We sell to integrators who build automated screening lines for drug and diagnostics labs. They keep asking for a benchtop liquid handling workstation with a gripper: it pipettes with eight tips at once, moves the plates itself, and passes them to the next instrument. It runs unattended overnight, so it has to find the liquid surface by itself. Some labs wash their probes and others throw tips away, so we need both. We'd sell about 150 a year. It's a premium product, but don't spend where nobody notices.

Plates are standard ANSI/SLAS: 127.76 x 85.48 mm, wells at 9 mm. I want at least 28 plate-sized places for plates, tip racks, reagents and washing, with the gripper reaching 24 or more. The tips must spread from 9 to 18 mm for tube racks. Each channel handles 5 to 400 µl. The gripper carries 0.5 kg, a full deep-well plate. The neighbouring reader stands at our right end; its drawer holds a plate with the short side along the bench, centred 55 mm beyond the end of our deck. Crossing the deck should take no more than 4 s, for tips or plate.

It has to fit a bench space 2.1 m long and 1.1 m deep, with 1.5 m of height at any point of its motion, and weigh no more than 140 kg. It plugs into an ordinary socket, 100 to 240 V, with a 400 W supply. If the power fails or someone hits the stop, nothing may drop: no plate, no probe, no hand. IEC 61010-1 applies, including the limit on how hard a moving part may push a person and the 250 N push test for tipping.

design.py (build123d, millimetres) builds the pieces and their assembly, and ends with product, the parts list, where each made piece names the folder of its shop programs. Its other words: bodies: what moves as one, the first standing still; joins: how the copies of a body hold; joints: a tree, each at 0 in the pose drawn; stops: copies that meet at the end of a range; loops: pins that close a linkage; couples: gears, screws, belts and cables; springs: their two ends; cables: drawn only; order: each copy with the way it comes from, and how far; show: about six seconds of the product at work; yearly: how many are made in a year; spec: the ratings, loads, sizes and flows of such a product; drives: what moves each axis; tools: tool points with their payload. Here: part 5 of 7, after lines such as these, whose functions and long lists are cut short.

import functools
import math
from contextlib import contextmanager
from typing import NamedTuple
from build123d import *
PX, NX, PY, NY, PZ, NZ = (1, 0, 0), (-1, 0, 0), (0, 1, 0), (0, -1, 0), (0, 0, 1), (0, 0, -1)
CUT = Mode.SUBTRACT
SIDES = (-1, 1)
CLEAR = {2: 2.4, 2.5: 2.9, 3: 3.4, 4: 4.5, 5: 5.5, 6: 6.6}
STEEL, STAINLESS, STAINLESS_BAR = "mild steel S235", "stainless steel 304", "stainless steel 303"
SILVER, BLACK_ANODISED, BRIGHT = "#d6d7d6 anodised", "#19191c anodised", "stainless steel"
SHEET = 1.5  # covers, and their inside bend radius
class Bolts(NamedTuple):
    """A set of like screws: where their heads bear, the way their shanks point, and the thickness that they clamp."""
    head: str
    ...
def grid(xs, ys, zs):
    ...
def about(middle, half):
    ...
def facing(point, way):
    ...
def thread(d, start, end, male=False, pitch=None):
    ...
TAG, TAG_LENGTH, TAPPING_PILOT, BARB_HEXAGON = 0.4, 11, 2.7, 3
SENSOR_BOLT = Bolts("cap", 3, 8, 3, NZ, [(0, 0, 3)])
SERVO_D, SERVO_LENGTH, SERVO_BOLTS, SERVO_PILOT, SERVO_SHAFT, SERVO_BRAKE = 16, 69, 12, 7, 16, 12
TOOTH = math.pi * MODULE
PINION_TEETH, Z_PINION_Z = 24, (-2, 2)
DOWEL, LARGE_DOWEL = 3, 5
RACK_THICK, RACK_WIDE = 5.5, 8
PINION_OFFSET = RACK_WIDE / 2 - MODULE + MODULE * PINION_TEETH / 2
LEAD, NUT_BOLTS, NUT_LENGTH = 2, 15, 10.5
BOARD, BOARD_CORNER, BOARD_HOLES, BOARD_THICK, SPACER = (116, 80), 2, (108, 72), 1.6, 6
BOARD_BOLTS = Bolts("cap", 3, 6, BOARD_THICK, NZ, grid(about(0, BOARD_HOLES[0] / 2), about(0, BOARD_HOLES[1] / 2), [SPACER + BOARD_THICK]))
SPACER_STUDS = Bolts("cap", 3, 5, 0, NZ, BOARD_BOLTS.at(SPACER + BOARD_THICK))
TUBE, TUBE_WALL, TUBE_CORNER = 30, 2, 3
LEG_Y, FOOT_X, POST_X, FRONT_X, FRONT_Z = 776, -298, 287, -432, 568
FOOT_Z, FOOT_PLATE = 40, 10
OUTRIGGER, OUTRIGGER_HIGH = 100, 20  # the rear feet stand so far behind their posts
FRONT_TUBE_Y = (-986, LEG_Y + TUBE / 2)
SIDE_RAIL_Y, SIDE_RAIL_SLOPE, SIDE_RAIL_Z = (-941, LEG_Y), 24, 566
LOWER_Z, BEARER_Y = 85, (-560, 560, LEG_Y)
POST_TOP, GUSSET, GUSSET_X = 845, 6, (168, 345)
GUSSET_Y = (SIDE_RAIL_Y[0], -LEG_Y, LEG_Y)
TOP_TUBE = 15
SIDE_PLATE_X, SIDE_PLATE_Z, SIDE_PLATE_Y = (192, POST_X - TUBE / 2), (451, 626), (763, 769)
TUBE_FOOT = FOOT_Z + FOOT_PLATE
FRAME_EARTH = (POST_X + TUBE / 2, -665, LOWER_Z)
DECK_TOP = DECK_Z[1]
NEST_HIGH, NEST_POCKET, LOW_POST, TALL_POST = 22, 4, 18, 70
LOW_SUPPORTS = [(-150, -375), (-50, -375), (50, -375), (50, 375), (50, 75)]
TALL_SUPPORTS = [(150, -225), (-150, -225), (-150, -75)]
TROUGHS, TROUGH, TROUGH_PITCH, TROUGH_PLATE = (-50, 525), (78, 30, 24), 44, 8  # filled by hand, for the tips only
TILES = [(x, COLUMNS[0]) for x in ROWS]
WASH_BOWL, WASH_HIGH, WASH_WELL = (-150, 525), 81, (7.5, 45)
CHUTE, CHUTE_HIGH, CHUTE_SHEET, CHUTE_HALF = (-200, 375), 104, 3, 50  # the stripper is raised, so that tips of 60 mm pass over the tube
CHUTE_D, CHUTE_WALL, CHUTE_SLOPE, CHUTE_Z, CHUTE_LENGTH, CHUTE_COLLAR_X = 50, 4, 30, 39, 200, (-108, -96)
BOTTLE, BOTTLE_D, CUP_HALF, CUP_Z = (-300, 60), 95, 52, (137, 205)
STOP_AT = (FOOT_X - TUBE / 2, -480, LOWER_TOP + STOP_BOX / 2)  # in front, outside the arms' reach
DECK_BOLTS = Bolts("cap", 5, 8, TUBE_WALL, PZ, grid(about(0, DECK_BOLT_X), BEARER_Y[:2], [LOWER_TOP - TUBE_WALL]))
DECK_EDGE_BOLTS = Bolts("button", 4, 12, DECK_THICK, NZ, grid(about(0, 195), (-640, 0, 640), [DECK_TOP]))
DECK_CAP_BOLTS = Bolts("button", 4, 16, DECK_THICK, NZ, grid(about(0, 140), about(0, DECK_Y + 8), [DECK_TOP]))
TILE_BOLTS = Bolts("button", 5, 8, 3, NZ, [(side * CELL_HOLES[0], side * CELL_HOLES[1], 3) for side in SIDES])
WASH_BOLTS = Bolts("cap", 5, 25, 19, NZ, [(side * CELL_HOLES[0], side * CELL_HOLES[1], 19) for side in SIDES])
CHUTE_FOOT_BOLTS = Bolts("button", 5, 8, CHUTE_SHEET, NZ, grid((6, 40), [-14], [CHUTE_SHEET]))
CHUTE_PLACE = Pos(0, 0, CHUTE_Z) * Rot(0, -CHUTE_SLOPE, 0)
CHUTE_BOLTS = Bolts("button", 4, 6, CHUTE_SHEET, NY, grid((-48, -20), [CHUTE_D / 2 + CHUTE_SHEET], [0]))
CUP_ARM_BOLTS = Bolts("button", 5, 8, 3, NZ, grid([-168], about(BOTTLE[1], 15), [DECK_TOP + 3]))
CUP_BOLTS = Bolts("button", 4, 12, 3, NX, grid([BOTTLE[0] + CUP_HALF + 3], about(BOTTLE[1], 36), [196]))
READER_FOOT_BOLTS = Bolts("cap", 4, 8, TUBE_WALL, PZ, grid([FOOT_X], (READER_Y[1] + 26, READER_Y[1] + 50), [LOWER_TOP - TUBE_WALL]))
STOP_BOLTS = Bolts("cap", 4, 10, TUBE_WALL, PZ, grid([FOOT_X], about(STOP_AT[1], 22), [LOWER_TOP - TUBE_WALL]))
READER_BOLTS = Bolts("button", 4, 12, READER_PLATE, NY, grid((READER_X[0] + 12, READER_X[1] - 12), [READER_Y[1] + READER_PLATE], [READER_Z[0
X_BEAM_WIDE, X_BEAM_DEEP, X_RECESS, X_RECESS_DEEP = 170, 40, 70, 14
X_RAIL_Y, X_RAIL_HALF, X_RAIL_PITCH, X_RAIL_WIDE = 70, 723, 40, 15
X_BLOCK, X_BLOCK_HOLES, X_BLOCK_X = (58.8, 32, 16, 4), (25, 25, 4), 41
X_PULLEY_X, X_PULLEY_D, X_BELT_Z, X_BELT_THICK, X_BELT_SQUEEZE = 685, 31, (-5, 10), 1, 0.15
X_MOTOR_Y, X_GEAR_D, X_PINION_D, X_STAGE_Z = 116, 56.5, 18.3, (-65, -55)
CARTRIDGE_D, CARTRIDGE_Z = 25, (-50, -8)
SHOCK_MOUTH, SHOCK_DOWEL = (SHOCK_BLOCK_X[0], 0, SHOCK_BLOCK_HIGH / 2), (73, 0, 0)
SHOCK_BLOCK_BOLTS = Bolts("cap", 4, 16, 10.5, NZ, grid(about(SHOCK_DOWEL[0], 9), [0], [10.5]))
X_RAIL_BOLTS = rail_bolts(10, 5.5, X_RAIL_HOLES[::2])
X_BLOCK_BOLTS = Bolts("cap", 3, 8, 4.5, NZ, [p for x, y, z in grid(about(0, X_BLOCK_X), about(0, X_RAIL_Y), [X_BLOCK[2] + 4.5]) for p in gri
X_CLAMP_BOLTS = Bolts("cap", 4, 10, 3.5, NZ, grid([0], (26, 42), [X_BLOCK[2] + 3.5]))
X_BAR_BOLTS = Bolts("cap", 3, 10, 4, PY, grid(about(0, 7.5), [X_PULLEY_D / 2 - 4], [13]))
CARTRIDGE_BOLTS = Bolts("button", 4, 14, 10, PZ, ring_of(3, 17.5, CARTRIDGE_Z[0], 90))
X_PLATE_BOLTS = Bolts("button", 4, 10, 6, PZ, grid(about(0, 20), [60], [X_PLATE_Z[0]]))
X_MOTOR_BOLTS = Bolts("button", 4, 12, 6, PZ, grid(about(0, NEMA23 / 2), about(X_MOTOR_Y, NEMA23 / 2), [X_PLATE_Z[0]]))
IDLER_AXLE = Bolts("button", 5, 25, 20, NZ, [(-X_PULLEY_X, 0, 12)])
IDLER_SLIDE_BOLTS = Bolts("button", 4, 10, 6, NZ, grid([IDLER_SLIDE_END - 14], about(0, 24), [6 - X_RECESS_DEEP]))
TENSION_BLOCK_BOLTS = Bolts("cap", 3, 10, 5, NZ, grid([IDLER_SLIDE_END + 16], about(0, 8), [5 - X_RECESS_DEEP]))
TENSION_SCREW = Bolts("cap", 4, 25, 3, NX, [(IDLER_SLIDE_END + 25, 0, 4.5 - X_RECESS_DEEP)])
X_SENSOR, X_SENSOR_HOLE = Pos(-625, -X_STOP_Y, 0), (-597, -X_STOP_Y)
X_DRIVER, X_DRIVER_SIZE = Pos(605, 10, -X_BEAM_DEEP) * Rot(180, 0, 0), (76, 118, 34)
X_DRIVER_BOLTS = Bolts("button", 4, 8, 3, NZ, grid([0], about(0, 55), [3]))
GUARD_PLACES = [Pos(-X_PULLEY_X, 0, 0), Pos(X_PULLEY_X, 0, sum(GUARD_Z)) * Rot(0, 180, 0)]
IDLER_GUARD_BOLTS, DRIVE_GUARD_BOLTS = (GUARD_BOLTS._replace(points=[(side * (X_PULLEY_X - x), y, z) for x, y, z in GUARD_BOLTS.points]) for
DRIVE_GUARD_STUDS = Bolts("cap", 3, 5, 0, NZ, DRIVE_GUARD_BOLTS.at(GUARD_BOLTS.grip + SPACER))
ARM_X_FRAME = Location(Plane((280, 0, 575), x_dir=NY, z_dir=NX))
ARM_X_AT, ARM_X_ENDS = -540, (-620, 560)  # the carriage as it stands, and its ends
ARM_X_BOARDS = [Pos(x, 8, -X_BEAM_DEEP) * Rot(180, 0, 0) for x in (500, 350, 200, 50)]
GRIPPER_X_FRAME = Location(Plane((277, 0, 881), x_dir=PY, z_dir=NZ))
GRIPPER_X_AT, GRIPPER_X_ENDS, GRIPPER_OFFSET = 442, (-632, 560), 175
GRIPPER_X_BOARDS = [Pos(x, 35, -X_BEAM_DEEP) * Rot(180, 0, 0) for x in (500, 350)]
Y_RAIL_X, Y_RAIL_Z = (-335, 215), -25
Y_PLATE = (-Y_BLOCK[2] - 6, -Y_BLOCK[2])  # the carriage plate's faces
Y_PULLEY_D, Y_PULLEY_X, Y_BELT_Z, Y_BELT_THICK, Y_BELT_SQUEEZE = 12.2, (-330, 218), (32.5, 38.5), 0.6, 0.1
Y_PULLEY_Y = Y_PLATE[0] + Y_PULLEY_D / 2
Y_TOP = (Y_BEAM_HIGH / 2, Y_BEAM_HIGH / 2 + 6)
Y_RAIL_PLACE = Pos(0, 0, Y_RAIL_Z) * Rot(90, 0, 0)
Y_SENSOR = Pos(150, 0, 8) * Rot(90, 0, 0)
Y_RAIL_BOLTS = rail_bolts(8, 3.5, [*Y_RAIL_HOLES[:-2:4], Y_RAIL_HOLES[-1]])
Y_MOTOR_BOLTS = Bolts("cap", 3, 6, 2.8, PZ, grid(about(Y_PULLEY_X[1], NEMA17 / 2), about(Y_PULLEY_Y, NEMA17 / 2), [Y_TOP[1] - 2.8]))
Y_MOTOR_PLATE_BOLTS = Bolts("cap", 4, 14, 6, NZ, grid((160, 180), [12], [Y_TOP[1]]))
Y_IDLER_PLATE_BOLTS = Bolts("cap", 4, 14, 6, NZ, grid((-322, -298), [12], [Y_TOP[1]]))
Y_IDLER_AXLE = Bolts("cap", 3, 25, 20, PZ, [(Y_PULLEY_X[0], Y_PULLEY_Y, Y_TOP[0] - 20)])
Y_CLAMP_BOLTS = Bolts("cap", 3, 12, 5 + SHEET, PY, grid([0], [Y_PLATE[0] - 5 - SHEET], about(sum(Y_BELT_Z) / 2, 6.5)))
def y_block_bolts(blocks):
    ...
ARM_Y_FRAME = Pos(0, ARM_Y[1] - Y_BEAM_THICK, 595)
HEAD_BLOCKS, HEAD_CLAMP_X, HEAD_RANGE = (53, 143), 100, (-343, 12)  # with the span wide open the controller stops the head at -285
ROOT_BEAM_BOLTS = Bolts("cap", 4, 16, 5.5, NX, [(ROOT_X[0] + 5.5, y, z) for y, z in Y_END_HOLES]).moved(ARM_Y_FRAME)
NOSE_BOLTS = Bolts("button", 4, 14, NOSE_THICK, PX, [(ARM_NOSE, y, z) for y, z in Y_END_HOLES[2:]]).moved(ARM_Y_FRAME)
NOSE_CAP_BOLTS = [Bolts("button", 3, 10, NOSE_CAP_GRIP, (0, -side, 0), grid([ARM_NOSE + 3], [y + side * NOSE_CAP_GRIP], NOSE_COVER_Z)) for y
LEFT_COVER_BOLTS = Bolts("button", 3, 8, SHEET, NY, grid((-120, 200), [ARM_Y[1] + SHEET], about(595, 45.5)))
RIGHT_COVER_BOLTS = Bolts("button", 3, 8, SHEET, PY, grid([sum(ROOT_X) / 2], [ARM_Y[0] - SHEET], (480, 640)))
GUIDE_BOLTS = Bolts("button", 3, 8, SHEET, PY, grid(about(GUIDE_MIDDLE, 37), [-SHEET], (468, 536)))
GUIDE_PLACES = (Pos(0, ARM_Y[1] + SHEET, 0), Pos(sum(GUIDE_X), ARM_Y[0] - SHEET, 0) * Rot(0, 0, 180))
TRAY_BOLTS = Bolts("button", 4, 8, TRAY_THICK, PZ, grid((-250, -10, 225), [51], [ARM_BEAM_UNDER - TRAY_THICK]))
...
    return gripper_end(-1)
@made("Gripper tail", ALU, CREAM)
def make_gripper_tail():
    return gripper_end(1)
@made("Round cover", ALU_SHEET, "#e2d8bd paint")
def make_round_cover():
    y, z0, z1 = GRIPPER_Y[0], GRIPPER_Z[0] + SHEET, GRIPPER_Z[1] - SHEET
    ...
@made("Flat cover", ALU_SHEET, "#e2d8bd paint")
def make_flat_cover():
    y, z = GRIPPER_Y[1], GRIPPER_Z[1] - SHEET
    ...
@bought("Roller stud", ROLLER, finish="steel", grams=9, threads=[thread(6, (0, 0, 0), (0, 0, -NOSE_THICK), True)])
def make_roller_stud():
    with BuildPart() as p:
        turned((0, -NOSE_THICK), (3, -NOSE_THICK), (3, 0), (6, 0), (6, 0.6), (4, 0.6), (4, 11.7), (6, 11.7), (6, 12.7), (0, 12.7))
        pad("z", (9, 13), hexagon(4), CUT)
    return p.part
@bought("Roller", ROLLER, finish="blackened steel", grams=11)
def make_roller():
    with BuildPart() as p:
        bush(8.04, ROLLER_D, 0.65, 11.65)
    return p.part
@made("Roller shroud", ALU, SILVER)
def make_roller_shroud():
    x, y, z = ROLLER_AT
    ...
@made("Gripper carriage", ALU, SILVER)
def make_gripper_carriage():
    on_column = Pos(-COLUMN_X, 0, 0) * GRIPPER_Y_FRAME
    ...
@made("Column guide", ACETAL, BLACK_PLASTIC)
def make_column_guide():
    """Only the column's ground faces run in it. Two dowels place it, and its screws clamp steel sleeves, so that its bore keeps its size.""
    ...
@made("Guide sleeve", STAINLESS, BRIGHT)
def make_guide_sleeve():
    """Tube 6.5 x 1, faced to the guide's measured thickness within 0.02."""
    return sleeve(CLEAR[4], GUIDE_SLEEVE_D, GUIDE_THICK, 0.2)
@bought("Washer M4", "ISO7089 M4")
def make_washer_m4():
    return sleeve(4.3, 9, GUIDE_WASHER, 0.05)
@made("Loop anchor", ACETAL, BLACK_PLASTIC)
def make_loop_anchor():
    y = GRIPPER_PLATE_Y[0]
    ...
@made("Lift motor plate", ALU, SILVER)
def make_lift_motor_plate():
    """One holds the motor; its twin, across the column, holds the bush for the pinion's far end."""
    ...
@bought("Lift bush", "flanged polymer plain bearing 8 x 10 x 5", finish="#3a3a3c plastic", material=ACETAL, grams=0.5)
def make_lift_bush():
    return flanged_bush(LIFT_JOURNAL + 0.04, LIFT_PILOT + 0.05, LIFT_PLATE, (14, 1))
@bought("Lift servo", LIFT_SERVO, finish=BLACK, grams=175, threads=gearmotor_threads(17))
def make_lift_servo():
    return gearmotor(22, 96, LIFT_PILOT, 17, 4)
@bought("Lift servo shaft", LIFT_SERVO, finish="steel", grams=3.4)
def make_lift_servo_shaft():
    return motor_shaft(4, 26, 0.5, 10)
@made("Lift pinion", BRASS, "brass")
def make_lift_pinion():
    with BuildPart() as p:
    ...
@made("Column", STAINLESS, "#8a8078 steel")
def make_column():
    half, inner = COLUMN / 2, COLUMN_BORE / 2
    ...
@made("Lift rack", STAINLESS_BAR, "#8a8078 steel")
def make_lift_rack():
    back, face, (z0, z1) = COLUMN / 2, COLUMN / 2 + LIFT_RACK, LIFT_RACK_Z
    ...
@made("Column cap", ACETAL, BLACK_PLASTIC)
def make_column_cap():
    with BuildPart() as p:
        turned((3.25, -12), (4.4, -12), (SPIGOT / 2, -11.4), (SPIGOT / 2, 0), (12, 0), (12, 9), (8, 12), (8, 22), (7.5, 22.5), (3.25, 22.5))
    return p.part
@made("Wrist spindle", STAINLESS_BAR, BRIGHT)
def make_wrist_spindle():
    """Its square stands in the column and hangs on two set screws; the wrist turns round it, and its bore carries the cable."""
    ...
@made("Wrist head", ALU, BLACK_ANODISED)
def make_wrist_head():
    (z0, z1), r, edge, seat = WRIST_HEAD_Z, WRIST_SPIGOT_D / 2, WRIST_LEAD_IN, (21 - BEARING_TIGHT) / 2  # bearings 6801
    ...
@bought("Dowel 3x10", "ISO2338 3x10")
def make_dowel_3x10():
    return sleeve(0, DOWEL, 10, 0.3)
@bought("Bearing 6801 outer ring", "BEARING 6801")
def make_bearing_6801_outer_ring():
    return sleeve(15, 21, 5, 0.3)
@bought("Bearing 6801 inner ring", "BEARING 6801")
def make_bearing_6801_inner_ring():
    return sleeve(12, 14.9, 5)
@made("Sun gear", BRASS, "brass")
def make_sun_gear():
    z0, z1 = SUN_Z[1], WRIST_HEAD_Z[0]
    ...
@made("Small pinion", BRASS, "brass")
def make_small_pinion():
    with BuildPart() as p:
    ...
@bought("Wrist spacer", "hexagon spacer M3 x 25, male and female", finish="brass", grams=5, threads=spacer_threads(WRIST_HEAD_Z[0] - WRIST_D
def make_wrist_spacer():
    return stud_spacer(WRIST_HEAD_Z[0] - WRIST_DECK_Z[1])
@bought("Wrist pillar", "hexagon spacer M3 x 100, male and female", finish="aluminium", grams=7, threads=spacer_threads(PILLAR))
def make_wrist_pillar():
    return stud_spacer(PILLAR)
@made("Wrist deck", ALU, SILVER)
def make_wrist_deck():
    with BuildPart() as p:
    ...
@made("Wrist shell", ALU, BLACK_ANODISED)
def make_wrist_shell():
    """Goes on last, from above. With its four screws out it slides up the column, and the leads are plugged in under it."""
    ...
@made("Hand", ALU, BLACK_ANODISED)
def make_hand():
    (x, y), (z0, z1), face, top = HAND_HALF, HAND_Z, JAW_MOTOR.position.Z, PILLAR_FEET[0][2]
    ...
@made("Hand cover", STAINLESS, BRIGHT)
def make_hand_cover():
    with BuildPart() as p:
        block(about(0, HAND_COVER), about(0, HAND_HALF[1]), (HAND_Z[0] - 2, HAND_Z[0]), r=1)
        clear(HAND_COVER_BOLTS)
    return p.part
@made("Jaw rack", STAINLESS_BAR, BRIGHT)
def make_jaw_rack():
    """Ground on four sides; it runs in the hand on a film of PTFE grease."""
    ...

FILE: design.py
@made("Finger", STAINLESS, BRIGHT)
def make_finger():
    heel, x, z, (deep, wide) = HAND_COVER + JAW_TRAVEL, JAW_RACK_X[1], HAND_Z[0] - SHEET, FINGER_NOTCH
    with BuildPart() as p:
        pad("y", about(0, FINGER_HALF), folded([(heel, z), (x, z), (x, FINGER_TIP)], SHEET, SHEET))
        block(about(heel, deep), about(-JAW_RACK_Y, wide / 2), (z, HAND_Z[0]), CUT, 1)
        clear(FINGER_BOLTS)
        holes(grid([JAW_SPRING_POST[0]], about(0, JAW_SPRING_POST[1]), [z]), PZ, CLEAR[3], SHEET)
    return p.part


@made("Finger pad", "silicone", "#3a3a3c rubber")
def make_finger_pad():
    with BuildPart() as p:
        pad("x", (JAW_OPEN / 2, JAW_RACK_X[1]), rectangle(about(0, FINGER_HALF - 2), (FINGER_TIP, FINGER_TIP + 12), 2))
    return p.part


@bought("Spring post", "grooved spring post 4 x 7 with M3 thread", finish=BRIGHT, material=STAINLESS_BAR, threads=[thread(3, (0, 0, 0), (0, 0, -5), True)])
def make_spring_post():
    r, groove, z = JAW_POST_D / 2, JAW_POST_GROOVE / 2, JAW_SPRING_Z - HAND_Z[0]
    with BuildPart() as p:
        turned((0, -5), (1.2, -5), (1.5, -4.7), (1.5, 0), (r, 0), (r, z - 0.8), (groove, z - 0.5), (groove, z + 0.5), (r, z + 0.8), (r, 7), (0, 7))
    return p.part


@bought("Post nut", "ISO4032 M3")
def make_post_nut():
    return nut(3, 5.5, 2.4)


@made("Jaw spring", "spring steel", "steel")
def make_jaw_spring():
    """One on each side, so that the pads press evenly. At 0.09 N/mm each pulls with 4.0 N on a plate and 5.3 N when open, when its
    hooks bear 1310 MPa and its coils 670. Without power, at a friction of 0.7, the pads hold 11 N: over twice the payload.
    Holding the hand open takes 21 N of the servo's 38; idle, it rests closed."""
    return sleeve(JAW_SPRING_D - 2 * JAW_SPRING_WIRE, JAW_SPRING_D, JAW_SPRING_FITTED)


# ---------------------------------------------------------------- Putting it together

PLACES, BODIES, JOINS, JOINTS, COUPLES, LOOPS, STOPS, DRIVES, SPRINGS = {}, {"frame": []}, [], [], [], [], [], [], []
FRAMES, STEPS = [Location()], [[]]


@contextmanager
def frame(place):
    """Places and ways inside this block are those of a sub-assembly's own frame."""
    FRAMES.append(FRAMES[-1] * place)
    yield
    FRAMES.pop()


def point(p):
    return [round(v, 4) for v in (FRAMES[-1] * Pos(p)).position]


def direction(way):
    return [round(a - b, 4) for a, b in zip(point(way), point((0, 0, 0)))]


def copies(name, body, *places):
    names = []
    for place in places or [Location()]:
        PLACES.setdefault(name, []).append(FRAMES[-1] * place)
        names.append(f"{name}-{len(PLACES[name])}")
    BODIES.setdefault(body, []).extend(names)
    return names


def put(names, way=PZ, travel=40, path=None, **words):
    moves = {"path": [direction(move) for move in path]} if path else {} if words else {"from": direction(way), "travel": travel}
    STEPS[-1].append({"put": names, **moves, **words})
    return names


@contextmanager
def group(name, way=PZ, travel=40, path=None):
    """What is put inside this block is built on the bench first."""
    STEPS.append([])
    yield
    steps = STEPS.pop()
    STEPS[-1].append({"group": name, "steps": steps})
    put(["@" + name], way, travel, path)

def fasten(body, *sets, then=()):
    for b in sets:
        name = f"{b.head.capitalize()} screw M{b.m}x{b.length}"
        PIECES[name] = {"bought": {"cap": "ISO4762", "button": "ISO7380", "set": "ISO4026"}[b.head] + f" M{b.m}x{b.length}"}
        back = tuple(-v for v in b.way)
        travel = b.length + b.grip * (b.head == "set") + 5
        names = put(copies(name, body, *[facing(p, back) for p in b.points]), back, travel, [tuple(v * travel for v in back), *then] if then else None)
    return names


def grub(body, m, length, tip, out=PX, depth=5):
    """A set screw whose tip bears at that point."""
    return fasten(body, Bolts("set", m, length, depth, tuple(-v for v in out), [tuple(Vector(tip) + Vector(out) * length)]))


def nutted(body, *sets):
    """M3 screws with a nut each."""
    for b in sets:
        fasten(body, b)
        put(copies("Post nut", body, *[facing(p, b.way) for p in b.at(b.grip)]), b.way, 10)


def join(how, names, other):
    JOINS.extend([name, other, how] for name in names)


def joint(name, kind, on, at, axis, moves=None, **words):
    JOINTS.append({"name": name, "type": kind, "on": on, "moves": moves or name, "at": point(at), "axis": direction(axis), **words})


def stops(name, *ends):
    STOPS.extend({"joint": name, "at": at, "between": [a, b]} for at, a, b in ends)


def drive(name, motor, rated, peak, speed, **words):
    DRIVES.append({"joint": name, "by": motor, "rated": rated, "peak": peak, "speed": speed, **words})


def home_sensor(body, place, way=PZ):
    with frame(place):
        put(copies("Home sensor", body), way, 15)
        fasten(body, SENSOR_BOLT)


def bearing(size, outer_body, inner_body, place, way, travel=20):
    with frame(place):
        return put(copies(f"Bearing {size} outer ring", outer_body) + copies(f"Bearing {size} inner ring", inner_body), way, travel)


def board(name, body, place):
    with frame(place):
        put(copies("Board spacer", body, *[Pos(p) for p in SPACER_STUDS.points]), PZ, 12)
        put(copies(name, body, Pos(0, 0, SPACER)), PZ, 20)
        fasten(body, BOARD_BOLTS)


def in_tree_order(joints):
    done, ordered = {"frame"}, []
    while len(ordered) < len(joints):
        ready = [j for j in joints if j["on"] in done and j["moves"] not in done]
        ordered += ready
        done |= {j["moves"] for j in ready}
    return ordered


def build_frame():
    """A MIG-welded frame, powder coated as one."""
    with group("tube frame", PZ, 50):
        rear = put(copies("Lower rear tube", "frame", Pos(POST_X, 0, LOWER_Z)))[0]
        top, posts = None, []
        for k, y in enumerate(BEARER_Y[:2]):
            join("weld", put(copies("Bearer", "frame", Pos(0, y, LOWER_Z)), NX), rear)
        front = put(copies("Lower front tube", "frame", Pos(FOOT_X, 0, LOWER_Z)), NX)[0]
        join("weld", ["Bearer-1", "Bearer-2"], front)
        for side in SIDES:
            out, y = (0, side, 0), side * LEG_Y
            post = put(copies("Rear post", "frame", Pos(POST_X, y, 0)), out)[0]
            leg = put(copies("Front leg", "frame", Pos(FOOT_X, y, TUBE_FOOT)), out)[0]
            posts.append(post)
            join("weld", [rear], post)
            join("weld", [front], leg)
            join("weld", put(copies("Outrigger", "frame", Pos(POST_X, y, FOOT_Z)), NZ, 20), post)
            join("weld", put(copies("Foot plate", "frame", Pos(FOOT_X, y, FOOT_Z)), NZ, 20), leg)
            join("weld", put(copies("Side plate", "frame", Pos(0, min(side * y for y in SIDE_PLATE_Y), 0)), NX, 20), post)
        left = put(copies("Bearer", "frame", Pos(0, BEARER_Y[2], LOWER_Z)), PY)[0]
        join("weld", [posts[1], "Front leg-2"], left)
        top = put(copies("Top tube", "frame", Pos(POST_X, 0, POST_TOP - TOP_TUBE / 2)))[0]
        join("weld", posts, top)
        cross = put(copies("Front tube", "frame", Pos(FRONT_X, 0, FRONT_Z)))[0]
        join("weld", ["Front leg-1", "Front leg-2"], cross)
        rails = put(copies("Side rail", "frame", *[Pos(FRONT_X + TUBE / 2, y, SIDE_RAIL_Z) * Rot(0, -SIDE_RAIL_SLOPE, 0) for y in SIDE_RAIL_Y]))
        join("weld", rails, cross)
        gussets = put(copies("Gusset", "frame", *[Pos(0, y, POST_TOP) for y in GUSSET_Y]))
        for gusset, tubes in zip(gussets, ([rails[0]], [posts[0]], [rails[1], posts[1]])):
            join("weld", tubes, gusset)
    for k, (x, y, _) in enumerate(grid((FOOT_X, POST_X + OUTRIGGER), about(0, LEG_Y), [0])):
        with group(f"foot {k + 1}", NZ, 30):
            put(copies("Levelling foot", "frame", Pos(x, y, 0)))
            put(copies("Foot locknut", "frame", Pos(x, y, FOOT_Z - 5)))
    join("glue", put(copies("Roller track", "frame"), PZ, 10), cross)
    for y, out in zip(FRONT_TUBE_Y, (NY, PY)):
        join("press", put(copies("Tube cap", "frame", facing((FRONT_X, y, FRONT_Z), out)), out, 20), cross)


def build_deck():
    put(copies("Deck profile", "frame", Location(), Rot(0, 0, 180)), PZ, 80)
    fasten("frame", DECK_BOLTS, then=[(0, 0, -TUBE)])
    with group("deck", PZ, 80):
        put(copies("Deck plate", "frame"))
        put(copies("Deck end cap", "frame", Location(), Rot(0, 0, 180)), NZ, 15)
        fasten("frame", DECK_CAP_BOLTS)
    fasten("frame", DECK_EDGE_BOLTS)


def furnish_deck():
    cell = lambda at, z=0: Pos(*at, DECK_TOP + z)
    put(copies("Deck tile", "frame", *map(cell, TILES)), PZ, 10)
    fasten("frame", TILE_BOLTS.moved(*map(cell, TILES)))
    nests = {}
    for name, high, supports in (("Low post", LOW_POST, LOW_SUPPORTS), ("Tall post", TALL_POST, TALL_SUPPORTS)):
        for at in supports:
            posts = put(copies(name, "frame", *[cell(at) * Pos(p) for p in cell_holes()]), PZ, 12)
            nest = put(copies("Plate nest", "frame", cell(at, high)), PZ, 15)[0]
            JOINS.extend([nest, post, "rests"] for post in posts)
            nests[at] = nest, cell(at, high + NEST_HIGH - NEST_POCKET)
    posts = put(copies("Low post", "frame", *[cell(TROUGHS) * Pos(p) for p in cell_holes()]), PZ, 12)
    holder = put(copies("Trough holder", "frame", cell(TROUGHS, LOW_POST)), PZ, 15)[0]
    JOINS.extend([holder, post, "rests"] for post in posts)
    join("rests", put(copies("Trough", "frame", cell(TROUGHS, LOW_POST + TROUGH_PLATE) * Pos(0, -TROUGH_PITCH / 2, 0)), PZ, 30), holder)
    for name, at in (("Microplate", LOW_SUPPORTS[3]), ("Deep well plate", TALL_SUPPORTS[2]), ("Tip rack", LOW_SUPPORTS[4])):
        join("rests", put(copies(name, "frame", nests[at][1]), PZ, 15), nests[at][0])
    with frame(cell(CHUTE)):
        put(copies("Chute stand", "frame"), PZ, 30)
        fasten("frame", CHUTE_FOOT_BOLTS)
        with group("chute tube", NY, 55), frame(CHUTE_PLACE):
            tube = put(copies("Chute tube", "frame"))[0]
            join("press", put(copies("Chute collar", "frame", facing((CHUTE_COLLAR_X[0], 0, 0), PX)), NX, 110), tube)
        fasten("frame", CHUTE_BOLTS.moved(CHUTE_PLACE))
    with frame(cell(WASH_BOWL)):
        with group("wash bowl", PZ, 25):
            put(copies("Wash bowl", "frame"))
            put(copies("Drain barb", "frame", facing((0, 0, 0), NZ)), NZ, 20)
        fasten("frame", WASH_BOLTS)
    with group("bottle holder", PZ, 50):
        put(copies("Cup arm", "frame"))
        cup = put(copies("Bottle cup", "frame"), NX, 15)[0]
        fasten("frame", CUP_BOLTS)
    fasten("frame", CUP_ARM_BOLTS)
    join("rests", put(copies("Bottle", "frame", Pos(*BOTTLE, CUP_Z[1] - 55)), PZ, 65), cup)
    with group("barcode reader", NX, 90):
        put(copies("Reader bracket", "frame"))
        put(copies("Barcode reader", "frame"), NY, 15)
        fasten("frame", READER_BOLTS)
    put(copies("Stop box", "frame") + copies("Stop button", "frame", facing(STOP_AT, NX)), PZ, 15)
    fasten("frame", READER_FOOT_BOLTS, STOP_BOLTS, then=[(0, 0, -TUBE)])


def build_x_module(name, beam, at, ends, boards, speed):
    """Beam, rails, drive and carriage of one X axis, in the module's frame."""
    shaft, rotor, idler = f"{name} countershaft", f"{name} rotor", f"{name} idler"
    bed = put(copies(beam, "frame"))[0]
    join("snap", put(copies("Cable bush", "frame", facing((*X_SENSOR_HOLE, 0), NZ)), NZ, 45), bed)
    joint(name, "slide", "frame", (at, 0, X_BLOCK[2]), PX, range=[(end - at) for end in ends])
    astride = min((x - at for x, _, _ in X_RAIL_BOLTS.points), key=abs)  # the blocks are run along to where they cover no screw
    for y in about(0, X_RAIL_Y):
        blocks = copies("X rail block", name, *[Pos(x, y, 0) for x in about(at, X_BLOCK_X)])
        put(copies("X rail", "frame", Pos(0, y, 0)) + blocks, PZ, 25)
        fasten("frame", X_RAIL_BOLTS.moved(Pos(0, y, 0)))
        STEPS[-1][-1]["aside"] = dict.fromkeys(blocks, direction((astride, 0, 0)))
    with frame(Pos(X_PULLEY_X, 0, 0)):
        motor_place = Pos(0, X_MOTOR_Y, -X_BEAM_DEEP) * Rot(180, 0, 0)
        put(copies("X drive plate", "frame"), NZ, 15)
        fasten("frame", X_PLATE_BOLTS)
        with group(f"{name} cartridge", NZ, 70):
            cartridge = put(copies("Bearing cartridge", "frame"))[0]
            rings = [bearing(698, "frame", shaft, Pos(0, 0, z), way) for z, way in ((CARTRIDGE_Z[0], NZ), (CARTRIDGE_Z[1] - 6, PZ))]
            spindle = put(copies("Countershaft", shaft), NZ, 80)[0]
            join("press", [r[0] for r in rings], cartridge)
            join("press", [r[1] for r in rings], spindle)
        fasten("frame", CARTRIDGE_BOLTS)
        wheel = put(copies("X reduction pulley", shaft), NZ, 20)[0]
        grub(shaft, 4, 8, (3.5, 0, -60), depth=18)
        drum = put(copies("X pulley", shaft), PZ, 25)[0]
        grub(shaft, 4, 6, (3.5, 0, 2.5), depth=6)
        motor = put(copies("X motor", "frame", motor_place) + copies("X motor shaft", rotor, motor_place), PZ, 35)
        fasten("frame", X_MOTOR_BOLTS)
        with frame(motor_place):
            pinion = put(copies("X motor pulley", rotor), PZ, 20)[0]
            grub(rotor, 3, 4, (6.35 / 2 - 0.5, 0, 20))
        stage = put(copies("X reduction belt", "frame", Rot(0, 0, 90)), in_place="wound")[0]
        joint(shaft, "hinge", "frame", (0, 0, -30), PZ)
        joint(rotor, "hinge", "frame", (0, X_MOTOR_Y, -X_BEAM_DEEP), PZ)
    put(copies("Idler slide", "frame"), PZ, 25)
    fasten("frame", IDLER_SLIDE_BOLTS)
    with group(f"{name} tensioner", PZ, 25):
        put(copies("Tension block", "frame"))
        fasten("frame", TENSION_SCREW)
    fasten("frame", TENSION_BLOCK_BOLTS)
    far = Pos(-X_PULLEY_X, 0, 0)
    loose_wheel = put(copies("X idler", idler, far) + copies("X idler sleeve", "frame", far), PZ, 25)[0]
    fasten("frame", IDLER_AXLE)
    joint(idler, "hinge", "frame", (-X_PULLEY_X, 0, 2.5), PZ)
    band = put(copies("X belt", "frame", far), in_place="wound")[0]
    put(copies("Board spacer", "frame", *[Pos(p) for p in DRIVE_GUARD_STUDS.points]), PZ, 30)
    put(copies("Nip guard", "frame", *GUARD_PLACES), PZ, 25)
    fasten("frame", IDLER_GUARD_BOLTS, DRIVE_GUARD_BOLTS)
    absorbers = []
    for k, place in enumerate(x_stops(ends)):
        with frame(place):
            with group(f"{name} stop {k + 1}", PZ, 25):
                seat = put(copies("Shock block", "frame"))[0]
                join("press", put(copies("Dowel 5x16", "frame", Pos(*SHOCK_DOWEL[:2], -5)), NZ, 15), seat)
                absorbers += put(copies("Shock absorber", "frame", facing((0, *SHOCK_MOUTH[1:]), PX)), NX, 25)
                put(copies("Shock nut", "frame", facing(SHOCK_MOUTH, NX)), NX, 40)
            fasten("frame", SHOCK_BLOCK_BOLTS)
    home_sensor("frame", X_SENSOR)
    with frame(Pos(at, 0, 0)):
        with group(f"{name} carriage", PZ, 40):
            put(copies("X carriage", name))
            clamp = put(copies("X belt clamp", name), NZ, 15)[0]
            fasten(name, X_CLAMP_BOLTS)
            put(copies("X clamp bar", name), NY, 15)
            fasten(name, X_BAR_BOLTS)
        fasten(name, X_BLOCK_BOLTS)
    for kind, place in boards:
        board(kind, "frame", place)
    with frame(X_DRIVER):
        put(copies("X driver", "frame"), PZ, 15)
        fasten("frame", X_DRIVER_BOLTS)
    COUPLES.extend([{"follows": shaft, "drive": name, "between": [clamp, drum], "belt": band, "ratio": -360 / 100},
                    {"follows": rotor, "drive": shaft, "between": [pinion, wheel], "belt": stage},
                    {"follows": idler, "drive": shaft, "between": [loose_wheel, drum], "belt": band}])
    stops(name, *[(end - at, clamp, absorber) for end, absorber in zip(ends, absorbers)])
    # The driver's torque limit is set to 140 N at the carriage, under the 150 N of IEC 61010-1, and it trips on a following error
    drive(name, motor, 110, 200, speed)  # 0.6 N m at 900 rpm (back EMF 19 V), x 3 on a pitch radius of 15.9


def build_y_module(name, arm, beam, blocks, travel):
    """Beam, rail, motor and pulleys of one Y axis, in the module's frame."""
    rotor, idler = f"{name} rotor", f"{name} idler"
    put(copies(beam, arm))
    joint(name, "slide", arm, (sum(blocks) / 2, Y_PLATE[1], Y_RAIL_Z), PX, range=list(travel))
    with frame(Y_RAIL_PLACE):
        runners = put(copies("Y rail", arm) + copies("Y rail block", name, *[Pos(x, 0, 0) for x in blocks]), PZ, 20)[1:]
        fasten(arm, Y_RAIL_BOLTS)
    buffers = put(copies("Buffer", arm, *[facing(p, NY) for p in y_buffers(blocks, travel)]), NY, 15)
    home_sensor(arm, Y_SENSOR)
    near, far = (Pos(x, Y_PULLEY_Y, 0) for x in Y_PULLEY_X[::-1])
    with group(f"{name} drive", PZ, 40):
        put(copies("Y motor plate", arm))
        place = near * Pos(0, 0, Y_TOP[1]) * Rot(180, 0, 0)
        motor = put(copies("Y motor", arm, place) + copies("Y motor shaft", rotor, place), PZ, 30)
        fasten(arm, Y_MOTOR_BOLTS)
        with frame(near):
            drum = put(copies("Y pulley", rotor), NZ, 20)[0]
            grub(rotor, 3, 4, (2, 0, 43.5))
    fasten(arm, Y_MOTOR_PLATE_BOLTS)
    with group(f"{name} return", PZ, 40):
        put(copies("Y idler plate", arm))
        wheel = put(copies("Y idler", idler, far) + copies("Y idler sleeve", arm, far), NZ, 10)[0]
        fasten(arm, Y_IDLER_AXLE)
    fasten(arm, Y_IDLER_PLATE_BOLTS)
    joint(rotor, "hinge", arm, (Y_PULLEY_X[1], Y_PULLEY_Y, Y_TOP[1]), PZ)
    joint(idler, "hinge", arm, (Y_PULLEY_X[0], Y_PULLEY_Y, sum(Y_BELT_Z) / 2), PZ)
    stops(name, *zip(travel, runners, buffers))
    return motor, drum, wheel


def close_y_belt(name, arm, parts, clamp_x, speed):
    motor, drum, wheel = parts
    band = put(copies("Y belt", arm, Pos(Y_PULLEY_X[0], Y_PULLEY_Y, 0)), in_place="wound")[0]
    with frame(Pos(clamp_x, 0, 0)):
        clamp = put(copies("Y belt clamp", name), NY, 15)[0]
        with group(f"{name} chain bracket", NY, 50):
            put(copies("Y chain bracket", name))
            with frame(Y_CHAIN_MOVING):
                put(copies("Y chain end", name), PZ, 10)
                nutted(name, Y_END_BOLT._replace(grip=CHAIN_FLOOR + SHEET))
        fasten(name, Y_CLAMP_BOLTS)
    with frame(Y_CHAIN_FIXED):
        put(copies("Y chain end", arm), PZ, 10)
        fasten(arm, Y_END_BOLT)
    COUPLES.extend([{"follows": f"{name} rotor", "drive": name, "between": [clamp, drum], "belt": band, "ratio": 360 / 40},
                    {"follows": f"{name} idler", "drive": f"{name} rotor", "between": [wheel, drum], "belt": band}])
    drive(name, motor, 45, 65, speed)  # 0.3 N m on a pitch radius of 6.4


def cage_body(k):
    return "head y" if k == 0 else "span" if k == TIPS - 1 else f"cage {k + 1}"


def build_channel(k):
    """One cage with its rack and pinion, in the arm's frame."""
    x, side, level = CHANNELS[k]
    cage, rack, pinion, shaft = cage_body(k), f"z{k + 1}", f"pinion {k + 1}", f"z shaft {k + 1}"
    with frame(Pos(x, 0, 0)):
        rear = put(copies("Cage half", cage))[0]
        dowels = put(copies("Dowel 2x8", cage, *[facing(p, PX) * Pos(0, 0, -4) for p in CAGE_DOWELS]), NX, 10)
        with group(f"rack {k + 1}", NX, 15):
            bar = put(copies("Z rack", rack, Rot(0, 0, 90 - 90 * side)))[0]
            pin = put(copies("Dowel 2x12", rack, facing((0, -6, CAGE_LEDGE + 1), PY)), NY, 15)[0]
            join("press", [pin], bar)
        rod = (0, *BUSH_RODS[k % 2])
        slider = put(copies("Cage bush", cage, facing(rod, NX)), NX, 10)
        gear = put(copies("Z pinion", pinion, Location(Plane((0, side * PINION_OFFSET, level), x_dir=(0, side, 0), z_dir=PX))), NX, 15)[0]
        front = put(copies("Cage half", cage, Rot(0, 0, 180)), NX, 20)[0]
        fasten(cage, CAGE_BOLTS, CAGE_BOLTS.moved(Rot(0, 0, 180)))
        for other in slider + dowels:
            join("press", [rear, front], other)
        if k:
            joint(cage, "slide", "head y", rod, NX, **({"range": [0, SPAN_TRAVEL]} if k == TIPS - 1 else {}))
        joint(rack, "slide", cage, (0, 0, level), PZ, range=[0, Z_TRAVEL])
        joint(shaft, "hinge", "arm x", (0, side * PINION_OFFSET, level), PX)
        joint(pinion, "hinge", cage, (0, side * PINION_OFFSET, level), PX)
    COUPLES.extend([{"follows": pinion, "drive": rack, "between": [gear, bar], "ratio": -side * 360 / (PINION_TEETH * TOOTH)},
                    {"follows": shaft, "drive": pinion, "between": [f"Z shaft-{k + 1}", gear], "ratio": 1}])  # no gear pair: the pinion slides on a square
    stops(rack, (0, pin, rear), (Z_TRAVEL, f"Tip holder-{k + 1}", rear))


def build_linkage():
    """Scissors that keep the pitch even: two links on each cage's pivot, hinged to their neighbours on shoulder rivets."""
    angle = math.degrees(math.acos(TIP_PITCH / 2 / LINK_HALF))
    rise = LINK_HALF * math.sin(math.radians(angle))
    link = lambda k, layer: f"link {k + 1}{'ab'[layer]}"
    pivots = [(cage_body(k), facing((x + LINK_PIN_X, -CAGE_HALF, LINK_Z), NY)) for k, (x, _, _) in enumerate(CHANNELS)]
    put([name for pivot in pivots for name in copies("Link spacer", *pivot)], NY, 10)
    inner, links = -CAGE_HALF - LINK_SPACER - 0.05, {}
    with group("span linkage", NY, 15):
        for k, (x, _, _) in enumerate(CHANNELS):
            for layer, kinds in enumerate((("Span link", "Span end link"), ("Outer span link", "Outer end link"))):
                y = inner - layer * (LINK_THICK + LINK_GAP)
                turn = (angle, -angle)[layer] + 180 * (k == 0)
                place = Pos(x + LINK_PIN_X, y, LINK_Z) * Rot(90, 0, 0) * Rot(0, 0, turn)
                links[k, layer] = put(copies(kinds[k in (0, TIPS - 1)], link(k, layer), place), (0, 1 - 2 * layer, 0), 10)[0]
                joint(link(k, layer), "hinge", cage_body(k), (x + LINK_PIN_X, y - LINK_THICK / 2, LINK_Z), PY)
            for layer in (0, 1) * (k > 0):
                at = (x + LINK_PIN_X + TIP_PITCH / 2, inner - LINK_THICK, LINK_Z + (rise, -rise)[layer])
                join("stake", put(copies("Span rivet", link(k - layer, 0), facing(at, NY)), NY, 10), links[k - layer, 0])
                LOOPS.append({"between": [link(k, layer), link(k - 1, 1 - layer)], "at": point((at[0], at[1] - RIVET_SHOULDER / 2, at[2])), "axis": direction(PY)})
    put([name for pivot in pivots for name in copies("Link pivot", *pivot)], NY, 12)


def build_head():
    put(copies("Head rear plate", "head y"))
    rods = put(copies("Head rod", "head y", *[facing(p, PX) for p in head_rods(HEAD_PLATE_X[0] - 6)]), NX, 15)
    join("press", rods, "Head rear plate-1")
    for k in range(TIPS):
        with group(f"channel {k + 1}", NX, 180):
            build_channel(k)
        if k == 0:
            fasten("head y", FIRST_CAGE_BOLTS)
    build_linkage()
    nut_at = CHANNELS[-1][0] - CAGE_THICK / 2 - SPAN_MOTOR.position.X
    with frame(SPAN_MOTOR):
        nut_copy = put(copies("Lead nut", "span", Pos(0, 0, nut_at)), NZ, 20)[0]
        fasten("span", NUT_FLANGE_BOLTS.moved(Pos(0, 0, nut_at)))
    with group("span drive", NX, 30):
        put(copies("Head front plate", "head y"))
        with frame(SPAN_MOTOR):
            motor = put(copies("Screw motor", "head y") + copies("Lead screw", "span screw"), NZ, 110)
            fasten("head y", SCREW_MOTOR_BOLTS)
            joint("span screw", "hinge", "head y", (0, 0, 0), PZ)
        home_sensor("head y", SPAN_SENSOR)
    COUPLES.append({"follows": "span screw", "drive": "span", "between": [motor[1], nut_copy], "ratio": 360 / LEAD, "unit": True})
    stops("span", (0, f"Cage half-{2 * TIPS - 1}", f"Cage half-{2 * TIPS - 2}"), (SPAN_TRAVEL, nut_copy, "Head front plate-1"))
    drive("span", motor, 45, 138, 50)  # 0.05 N m at 1500 rpm with 0.65 A, on a 2 mm lead, 30% efficient


def build_probe(body):
    """A welded probe, clamped in its holder between two insulators."""
    from_above = [(0, 0, 9), (0, 15, 0)]
    holder = put(copies("Tip holder", body))[0]
    put(copies("Probe insulator", body, Pos(0, 0, HOLDER_Z[0])), NZ, 5)
    put(copies("Probe insulator", body, facing((0, 0, HOLDER_Z[0] + HOLDER_FOOT), NZ)), path=from_above)
    put(copies("Solder tag", body, Pos(0, 0, COLLAR_Z) * Rot(0, 0, 180)), NZ, 5)
    with group(f"{body} needle", NZ, 22):
        adapter = put(copies("Tip adapter", body, Pos(0, 0, COLLAR_Z)))[0]
        tube = put(copies("Probe sleeve", body), NZ, 10)
        cone = put(copies("Tip cone", body, Pos(0, 0, NEEDLE_TIP + NEEDLE_NOSE)), NZ, 10)[0]
        needle = put(copies("Needle", body, Pos(0, 0, NEEDLE_TIP + NEEDLE_LENGTH)), NZ, 70)
        join("weld", tube, adapter)  # all three by laser
        join("weld", tube + needle, cone)
    put(copies("Line fitting", body, Pos(0, 0, FITTING_Z)), path=from_above)
    join("snap", put(copies("Line boot", body, facing((0, HOLDER_WEB[0], BOOT_Z), NY)), NY, 10), holder)


def build_arm():
    """The pipetting arm without its covers, in its own frame."""
    with frame(ARM_Y_FRAME):
        y_drive = build_y_module("head y", "arm x", "Arm beam", HEAD_BLOCKS, HEAD_RANGE)
    put(copies("Board tray", "arm x"), NZ, 20)
    fasten("arm x", TRAY_BOLTS)
    for kind, place in zip(("Servo board", "Servo board", "Sense board", "Stepper board"), ARM_BOARDS):
        board(kind, "arm x", place)
    put(copies("Head plate", "head y"), NY, 20)
    with frame(ARM_Y_FRAME):
        fasten("head y", y_block_bolts(HEAD_BLOCKS))
        close_y_belt("head y", "arm x", y_drive, HEAD_CLAMP_X, 400)
    with group("head", NY, 80):
        build_head()
    fasten("head y", *HEAD_END_BOLTS)
    coupling = COUPLING_X - MOTOR_ANGLE_X
    with group("z drives", NZ, 100):
        angle = put(copies("Motor angle", "arm x"))[0]
        join("press", put(copies("Dowel 3x10", "arm x", *[Pos(x, y, z - MOTOR_ANGLE_THICK) for x, y, z in MOTOR_ANGLE_DOWELS]), PZ, 10), angle)
        for k, place in enumerate(Z_MOTORS):
            with frame(place):
                shaft = f"z shaft {k + 1}"
                drive(f"z{k + 1}", put(copies("Z servo", "arm x") + copies("Z servo shaft", shaft), NZ, 25), 30, 50, 250, brake=True)  # 0.19 N m on a pitch radius of 6
                fasten("arm x", SERVO_FACE_BOLTS)
                put(copies("Shaft coupling", shaft, Pos(0, 0, coupling)), PZ, 15)
                grub(shaft, 3, 4, (JOURNAL / 2 - 0.3, 0, coupling - COUPLING_GRUB), depth=2)
        with group("shaft plate", PX, 25):
            plate = put(copies("Shaft plate", "arm x"))[0]
            join("press", put(copies("Shaft bush", "arm x", *[facing(p, NX) for p in shaft_seats(SHAFT_PLATE_X + SHAFT_PLATE_THICK)]), PX, 10), plate)
            put(copies("Shaft spacer", "arm x", *[facing(p, NX) for p in SHAFT_PLATE_BOLTS.at(MOTOR_ANGLE_THICK + SHAFT_SPACER)]), NX, 10)
        fasten("arm x", SHAFT_PLATE_BOLTS)
    fasten("arm x", MOTOR_ANGLE_BOLTS)
    root = put(copies("Arm root", "arm x"), PX, 20)[0]
    fasten("arm x", ROOT_BEAM_BOLTS)
    for k, place in enumerate(Z_MOTORS):  # each shaft goes in and comes out by itself, from the rear
        with frame(place * Pos(0, 0, SHAFT_X[0] - MOTOR_ANGLE_X)):
            shaft = f"z shaft {k + 1}"
            with group(shaft, PZ, 545):
                bar = put(copies("Z shaft", shaft))[0]
                outer, inner = bearing(683, "arm x", shaft, Pos(0, 0, SHAFT_BEARING_X[0] - SHAFT_X[0]), PZ)
                join("press", [inner], bar)
            join("glue", [outer], root)
            grub(shaft, 3, 4, (JOURNAL / 2 - 0.3, 0, COUPLING_X + COUPLING_GRUB - SHAFT_X[0]), depth=2)
    for k, (x, side, _) in enumerate(CHANNELS):
        with frame(Pos(x, 0, 0) * Rot(0, 0, 90 - 90 * side)):
            with group(f"probe {k + 1}", NY, 20):
                build_probe(f"z{k + 1}")
            fasten(f"z{k + 1}", HOLDER_BOLTS)


def cover_arm():
    put(copies("Arm nose", "arm x"), NX, 15)
    fasten("arm x", NOSE_BOLTS)
    for side, name, bolts in ((-1, "Right", RIGHT_COVER_BOLTS), (1, "Left", LEFT_COVER_BOLTS)):
        out = (0, side, 0)
        with group(f"{name.lower()} arm cover", path=[(0, 70 * side, 0), (-20, 0, 0), (0, 0, 500)]):
            cover = put(copies(f"{name} arm cover", "arm x"))[0]
            join("press", put(copies("Clinch nut M3", "arm x", *[facing(p, NZ) for p in ARCH_FOOT_BOLTS[side > 0].at(ARCH_THICK + SHEET)]), NZ, 8), cover)
            with frame(GUIDE_PLACES[side < 0]):
                put(copies("Line guide", "arm x"), PY, 10)
                fasten("arm x", GUIDE_BOLTS)
        fasten("arm x", bolts, then=[(-25, 0, 0)] if side < 0 else [])
    put(copies("Nose cap", "arm x"), NX, 30)
    fasten("arm x", *NOSE_CAP_BOLTS)
    across = [Bolts("button", 4, 10, ARCH_THICK, (0, -side, 0), [(x, ARCH_Y + side * (ARCH_HALF + ARCH_THICK), z) for x, z in ARCH_SPACERS + CONDUIT_BOLTS]) for side in SIDES]
    with group("arch", NY, 160):
        put(copies("Right arch cheek", "arm x"))
        put(copies("Arch spacer", "arm x", *[facing((x, ARCH_Y - ARCH_HALF, z), PY) for x, z in ARCH_SPACERS]) + copies("Conduit block", "arm x"), PY, 10)
        fasten("arm x", across[0])
    put(copies("Left arch cheek", "arm x"), PY, 60)
    fasten("arm x", across[1], *ARCH_FOOT_BOLTS)
    put(copies("Conduit end", "arm x", facing((CONDUIT_X, ARCH_Y, CONDUIT_Z[0]), NZ)), NZ, 20)

def build_pumps():
    put(copies("Pump plate", "frame"))
    for k, place in enumerate(PUMP_PLACES):
        name = f"syringe {k + 1}"
        with frame(place):
            with frame(PUMP_RAIL_PLACE):
                put(copies("Pump rail", "frame") + copies("Pump rail block", name), PZ, 15)
                fasten("frame", PUMP_RAIL_BOLTS)
            home_sensor("frame", PUMP_SENSOR)
            put(copies("Valve", "frame"), NX, 15)
            fasten("frame", VALVE_BOLTS)
            put(copies("Syringe barrel", "frame", Pos(*SYRINGE, SYRINGE_TOP)) + copies("Syringe plunger", name, Pos(*SYRINGE, SYRINGE_TOP)), NZ, 12)
            with group(f"pump carriage {k + 1}", PX, 40):
                carriage = put(copies("Pump carriage", name))[0]
                nut_copy = put(copies("Lead nut", name, PUMP_NUT), PZ, 10)[0]
                fasten(name, NUT_FLANGE_BOLTS.moved(PUMP_NUT))
            fasten(name, PUMP_BLOCK_BOLTS, PLUNGER_BOLT)
            joint(name, "slide", "frame", (PUMP_BLOCK[2], PUMP_RAIL_Y, 284), NZ, range=[0, STROKE])
            stops(name, (0, carriage, "Pump plate-1"), (STROKE, carriage, "Pump plate-1"))
            COUPLES.append({"follows": f"{name} screw", "drive": name, "between": [f"Lead screw-{k + 1}", nut_copy], "ratio": 360 / LEAD, "unit": True})
    with group("pump motors", PZ, 110):
        put(copies("Pump shelf", "frame"))
        for k, place in enumerate(PUMP_PLACES):
            name = f"syringe {k + 1}"
            with frame(place * PUMP_MOTOR):
                drive(name, put(copies("Screw motor", "frame") + copies("Lead screw", f"{name} screw"), NZ, 110), 75, 138, 30)  # 0.08 N m at 900 rpm with 0.65 A, on a 2 mm lead, 30% efficient
                fasten("frame", SCREW_MOTOR_BOLTS)
                joint(f"{name} screw", "hinge", "frame", (0, 0, 0), PZ)
    fasten("frame", SHELF_BOLTS)
    with frame(Pos(MANIFOLD_AT)):
        with group("manifold", NX, 20):
            put(copies("Manifold", "frame"))
            put(copies("Inlet barb", "frame", facing(MANIFOLD_INLET, NZ)), NZ, 20)
            put(copies("Relief valve", "frame", facing(RELIEF_PORT, PZ)), PZ, 20)
            put(copies("Suction valve", "frame", facing(SUCTION_PORT, NY)), NY, 20)
            put(copies("Outlet barb", "frame", *[facing(p, PY) for p in MANIFOLD_PORTS]), PY, 12)
        fasten("frame", MANIFOLD_BOLTS)


def through_panel(name, at, out, thick, nut_name="Panel nut"):
    with frame(facing(at, out)):
        put(copies(name, "frame"), PZ, 45)
        put(copies(nut_name, "frame", facing((0, 0, -thick), NZ)), NZ, 40)


def earth_stud(bolt):
    fasten("frame", bolt)
    put(copies("Earth nut", "frame", facing(bolt.at(bolt.grip)[0], bolt.way)), bolt.way, 15)


def clinch_nuts(sheet, *sets):
    for b in sets:
        join("press", put(copies("Clinch nut M4", "frame", *[facing(p, b.way) for p in b.at(b.grip)]), b.way, 8), sheet)


def build_housing():
    panel = put(copies("Front panel", "frame"))[0]
    clinch_nuts(panel, PUMP_PLATE_BOLTS, FLOOR_LIP_BOLTS)
    join("snap", put(copies("Grommet", "frame", Pos(FLOOR_HOLE) * Pos(0, 0, SHEET)), PZ, 10), panel)
    join("snap", put(copies("Grommet", "frame", facing(FEED_HOLE, NX)), NX, 10), panel)
    walls = [put(copies(name, "frame"), (0, side, 0), 20)[0] for name, side in zip(("Right wall", "Left wall"), SIDES)]
    fasten("frame", FRONT_PANEL_BOLTS, BLANK_SCREWS, WALL_SCREWS)
    join("snap", put(copies("Hose grommet", "frame", facing(WASH_TUBE_HOLE, NY)), NY, 15), walls[0])
    earth_stud(FLOOR_EARTH)
    earth_stud(WALL_EARTH)
    through_panel("Mains switch", SWITCH_AT, NY, WALL_THICK)
    put(copies("Wash pump", "frame"), NY, 70)
    fasten("frame", WASH_PUMP_BOLTS)
    with group("pump bank", NX, 70):
        build_pumps()
    fasten("frame", PUMP_PLATE_BOLTS)
    with group("arm x module", PZ, 270), frame(ARM_X_FRAME):
        build_x_module("arm x", "Arm X beam", ARM_X_AT, ARM_X_ENDS, zip(("Stepper board",) * 3 + ("Controller board",), ARM_X_BOARDS), 500)
    fasten("frame", *map(x_beam_end_bolts, SIDES))
    with group("mains cover", path=[(0, 45, 0), (130, 0, 0)]):
        cover = put(copies("Mains cover", "frame"))[0]
        clinch_nuts(cover, MAINS_LIP_BOLTS)
        join("snap", put(copies("Grommet", "frame", facing((*MAINS_OUTLET, MAINS_Z[0]), NZ)), NZ, 10), cover)
    fasten("frame", MAINS_WALL_BOLTS)
    with group("mains bay", PX, 70):
        clinch_nuts(put(copies("Back panel", "frame"))[0], BOX_LIP_BOLTS)
        for name, bolts in (("Power supply", SUPPLY_BOLTS), ("Mains inlet", INLET_BOLTS), ("Motor relay", RELAY_BOLTS), ("Stop fuse", FUSE_BOLTS),
                            ("Terminal block", TERMINAL_BOLTS), ("Host socket", HOST_BOLTS)):
            put(copies(name, "frame"), NX, 15)
            fasten("frame", bolts)
        earth_stud(EARTH_BOLT)
        through_panel("Cable gland", GRIPPER_OUTLET, PX, SHEET)
    fasten("frame", BACK_PANEL_BOLTS, FLOOR_LIP_BOLTS, MAINS_LIP_BOLTS)
    put(copies("Top cover", "frame"), PZ, 85)
    fasten("frame", TOP_COVER_BOLTS)
    with group("rear box", PX, 60):
        put(copies("Rear box", "frame"))
        put(copies("Fan", "frame"), NX, 15)
        fasten("frame", FAN_BOLTS)
        earth_stud(BOX_EARTH)
        through_panel("Conduit fitting", CONDUIT_INLET, PX, SHEET, "Conduit nut")
    fasten("frame", REAR_BOX_BOLTS, BOX_LIP_BOLTS)
    for side, name in zip(SIDES, ("Right end cap", "Left end cap")):
        out, inward, y = (0, side, 0), (0, -side, 0), side * HOUSING_Y
        put(copies(name, "frame") + copies("Box end", "frame", Pos(0, y + side * SHEET / 2, 0)), out, 15)
        fasten("frame", Bolts("cap", 4, 12, 5, inward, [(END_CAP_SCREW[0], y + side * 5, END_CAP_SCREW[1])]),
               Bolts("button", 3, 8, SHEET, inward, [(x, y + side * SHEET, z) for x, z in BOX_END_BOLTS]))


def mount_housing():
    with group("rear housing", PX, 150):
        build_housing()
    fasten("frame", HOUSING_BOLTS, then=[(0, 0, -TUBE)])
    for side in SIDES:
        bolts = Bolts("button", 5, 45, JACK_LENGTH, (0, -side, 0), [(x, side * (HOUSING_Y + JACK_LENGTH), z) for x, z in SIDE_BOLTS])
        put(copies("Jack sleeve", "frame", *[facing(p, (0, side, 0)) for p in bolts.at(JACK_LENGTH)]), (0, side, 0), JACK_LENGTH + 5)
        fasten("frame", bolts)
    with frame(Location(Plane(FRAME_EARTH, x_dir=NZ, z_dir=PX))):
        put(copies("Solder tag", "frame"), PZ, 10)
        put(copies("Tapping screw", "frame", Pos(0, 0, TAG)), PZ, 15)


def fit_gripper_carriage():
    """Hanger and chain bracket, in the carriage's frame."""
    with group("hanger", PZ, 30):
        shoe = put(copies("Hanger shoe", "gripper x"))[0]
        join("press", put(copies("Dowel 5x16", "gripper x", *[Pos(x, y, z - LARGE_DOWEL) for x, y, z in SHOE_DOWELS]), NZ, 15), shoe)
        with frame((GRIPPER_X_FRAME * Pos(GRIPPER_X_AT, 0, 0)).inverse() * GRIPPER_FRAME):
            put(copies("Hanger", "gripper x"), NZ, 15)
            put(copies("Hanger pad", "gripper x", *[Pos(0, 0, z) for z in HANGER_PAD_Z]), NY, 10)
            fasten("gripper x", HANGER_PAD_BOLTS)
            put(copies("Buffer", "gripper x", facing(BUMPER, PY)), PY, 15)
        fasten("gripper x", HANGER_TOP_BOLTS)
    fasten("gripper x", SHOE_BOLTS)
    with group("gripper x chain bracket", PY, 20):
        put(copies("X chain bracket", "gripper x"))
        with frame(X_CHAIN_MOVING):
            put(copies("X chain end", "gripper x"), PZ, 10)
            nutted("gripper x", X_MOVING_BOLTS)
    fasten("gripper x", X_BRACKET_BOLTS)
    put(copies("Tie mount", "gripper x", *TIE_PLACES), NX, 15)
    fasten("gripper x", TIE_BOLT.moved(*TIE_PLACES))


def build_hood():
    stools = [Pos(0, y, 0) for y in GUSSET_Y]
    with group("gripper x module", PZ, 260):
        with frame(GRIPPER_X_FRAME):
            build_x_module("gripper x", "Gripper X beam", GRIPPER_X_AT, GRIPPER_X_ENDS, zip(("Stepper board", "Servo board"), GRIPPER_X_BOARDS), 400)
            with frame(Pos(GRIPPER_X_AT, 0, 0)):
                fit_gripper_carriage()
        put(copies("Beam stool", "frame", *stools), NZ, 20)
        fasten("frame", STOOL_BEAM_BOLTS.moved(*stools))
    fasten("frame", *STOOL_BOLTS.moved(*stools).singly())
    put(copies("Hood front", "frame"), NX, 60)
    with group("hood rear", PX, 170):
        put(copies("Hood rear", "frame"))
        put(copies("Chain trough", "frame"), PZ, 15)
        with frame(X_CHAIN_FIXED):
            put(copies("X chain end", "frame"), PZ, 20)
            nutted("frame", X_FIXED_BOLTS)
        nutted("frame", TROUGH_BOLTS)
        through_panel("Cable gland", (*HOOD_CABLE_HOLE, HOOD_Z[0]), NZ, SHEET)
    fasten("frame", HOOD_FRONT_BOLTS.moved(*stools), HOOD_REAR_BOLTS.moved(*stools))
    for y, side in zip(HOOD_ENDS, SIDES):
        if side < 0:
            plate = put(copies("Hood end", "frame", Pos(0, y, 0)), NY, 15)[0]
            join("press", put(copies("Blanking plug", "frame", facing((HOOD_PLUG_AT[0], y - HOOD_END / 2, HOOD_PLUG_AT[1]), NY)), NY, 10), plate)
        else:
            with group("left hood end", PY, 30):
                put(copies("Left hood end", "frame", Pos(0, y, 0)))
                with frame(Location(Plane((HOOD_CLIP[0], HOOD_Y[1], HOOD_CLIP[1]), x_dir=PZ, z_dir=NY))):
                    put(copies("Cable clip", "frame"), PZ, 10)
                    nutted("frame", Bolts("button", 3, 12, HOOD_END + TIE_BOLT.grip, PZ, [(0, 0, -HOOD_END)]))
        for m, length, some in ((5, 16, HOOD_BEAM_HOLES), (4, 16, HOOD_STOOL_HOLES), (3, 12, [HOOD_CORNER_HOLE])):
            fasten("frame", Bolts("button", m, length, HOOD_END, (0, -side, 0), [(x, y + side * HOOD_END / 2, z) for x, z in some]))
    put(copies("Hood lid", "frame"), PZ, 110)
    fasten("frame", LID_BOLTS.moved(*[Pos(0, y, 0) for y in HOOD_ENDS]))


def small_drive(body, rotor, place):
    """A servo with its pinion, which stands at the shaft's end."""
    with frame(place):
        motor = put(copies("Servo", body) + copies("Servo shaft", rotor), NZ, 25)
        fasten(body, WRIST_SERVO_BOLTS)
        z = SERVO_SHAFT - (4 if rotor == "wrist rotor" else 5)
        pinion = put(copies("Small pinion", rotor, Pos(0, 0, z)), PZ, 20)[0]
        grub(rotor, 2, 3, (JOURNAL / 2 - 0.3, 0, z - 2.75))
        joint(rotor, "hinge", body, (0, 0, 0), PZ)
    return motor, pinion


def build_hand():
    hand = put(copies("Hand", "wrist"))[0]
    motor, pinion = small_drive("wrist", "jaw rotor", JAW_MOTOR)
    pins = put(copies("Dowel 2x12", "wrist", *[Pos(side * (JAW_RACK_X[1] + 1), side * JAW_RACK_Y, HAND_Z[0] + 0.5) for side in SIDES[::-1]]), NZ, 15)
    join("press", pins, hand)
    racks = []
    for name, side in (("jaws", 1), ("second jaw", -1)):
        with group(name, NZ, 15):
            with frame(Rot(0, 0, 90 - 90 * side)):
                racks += put(copies("Jaw rack", name))
                finger = put(copies("Finger", name), NZ, 10)[0]
                fasten(name, FINGER_BOLTS)
                join("glue", put(copies("Finger pad", name), NX, 5), finger)
                joint(name, "slide", "wrist", (0, JAW_RACK_Y, HAND_Z[0] + RACK_THICK / 2), NX, **({"range": [0, JAW_TRAVEL]} if side > 0 else {}))
            posts = grid([side * JAW_SPRING_POST[0]], about(0, JAW_SPRING_POST[1]), [HAND_Z[0]])
            put(copies("Spring post", name, *[Pos(p) for p in posts]), PZ, 10)
            put(copies("Post nut", name, *[facing((x, y, z - SHEET), NZ) for x, y, z in posts]), NZ, 10)
    for y in about(0, JAW_SPRING_POST[1]):
        ends = [(side * JAW_SPRING_FITTED / 2, y, JAW_SPRING_Z) for side in SIDES]
        spring = put(copies("Jaw spring", "second jaw", facing(ends[0], PX)), NZ, 15)[0]
        SPRINGS.append({"copy": spring, "from": ["second jaw", point(ends[0])], "to": ["jaws", point(ends[1])]})
    cover = put(copies("Hand cover", "wrist"), NZ, 25)[0]
    fasten("wrist", HAND_COVER_BOLTS)
    put(copies("Wrist pillar", "wrist", *[Pos(p) for p in PILLAR_FEET]), PZ, 10)
    turn = 360 / (SMALL_TEETH * TOOTH)
    COUPLES.extend([{"follows": "jaw rotor", "drive": "jaws", "between": [pinion, racks[0]], "ratio": -turn},
                    {"follows": "second jaw", "drive": "jaw rotor", "between": [racks[1], pinion], "ratio": -1 / turn}])
    stops("jaws", (0, racks[0], pins[0]), (JAW_TRAVEL, "Finger-1", cover))
    drive("jaws", motor, 38, 60, 30)  # 0.19 N m on a pitch radius of 4.5, for both fingers
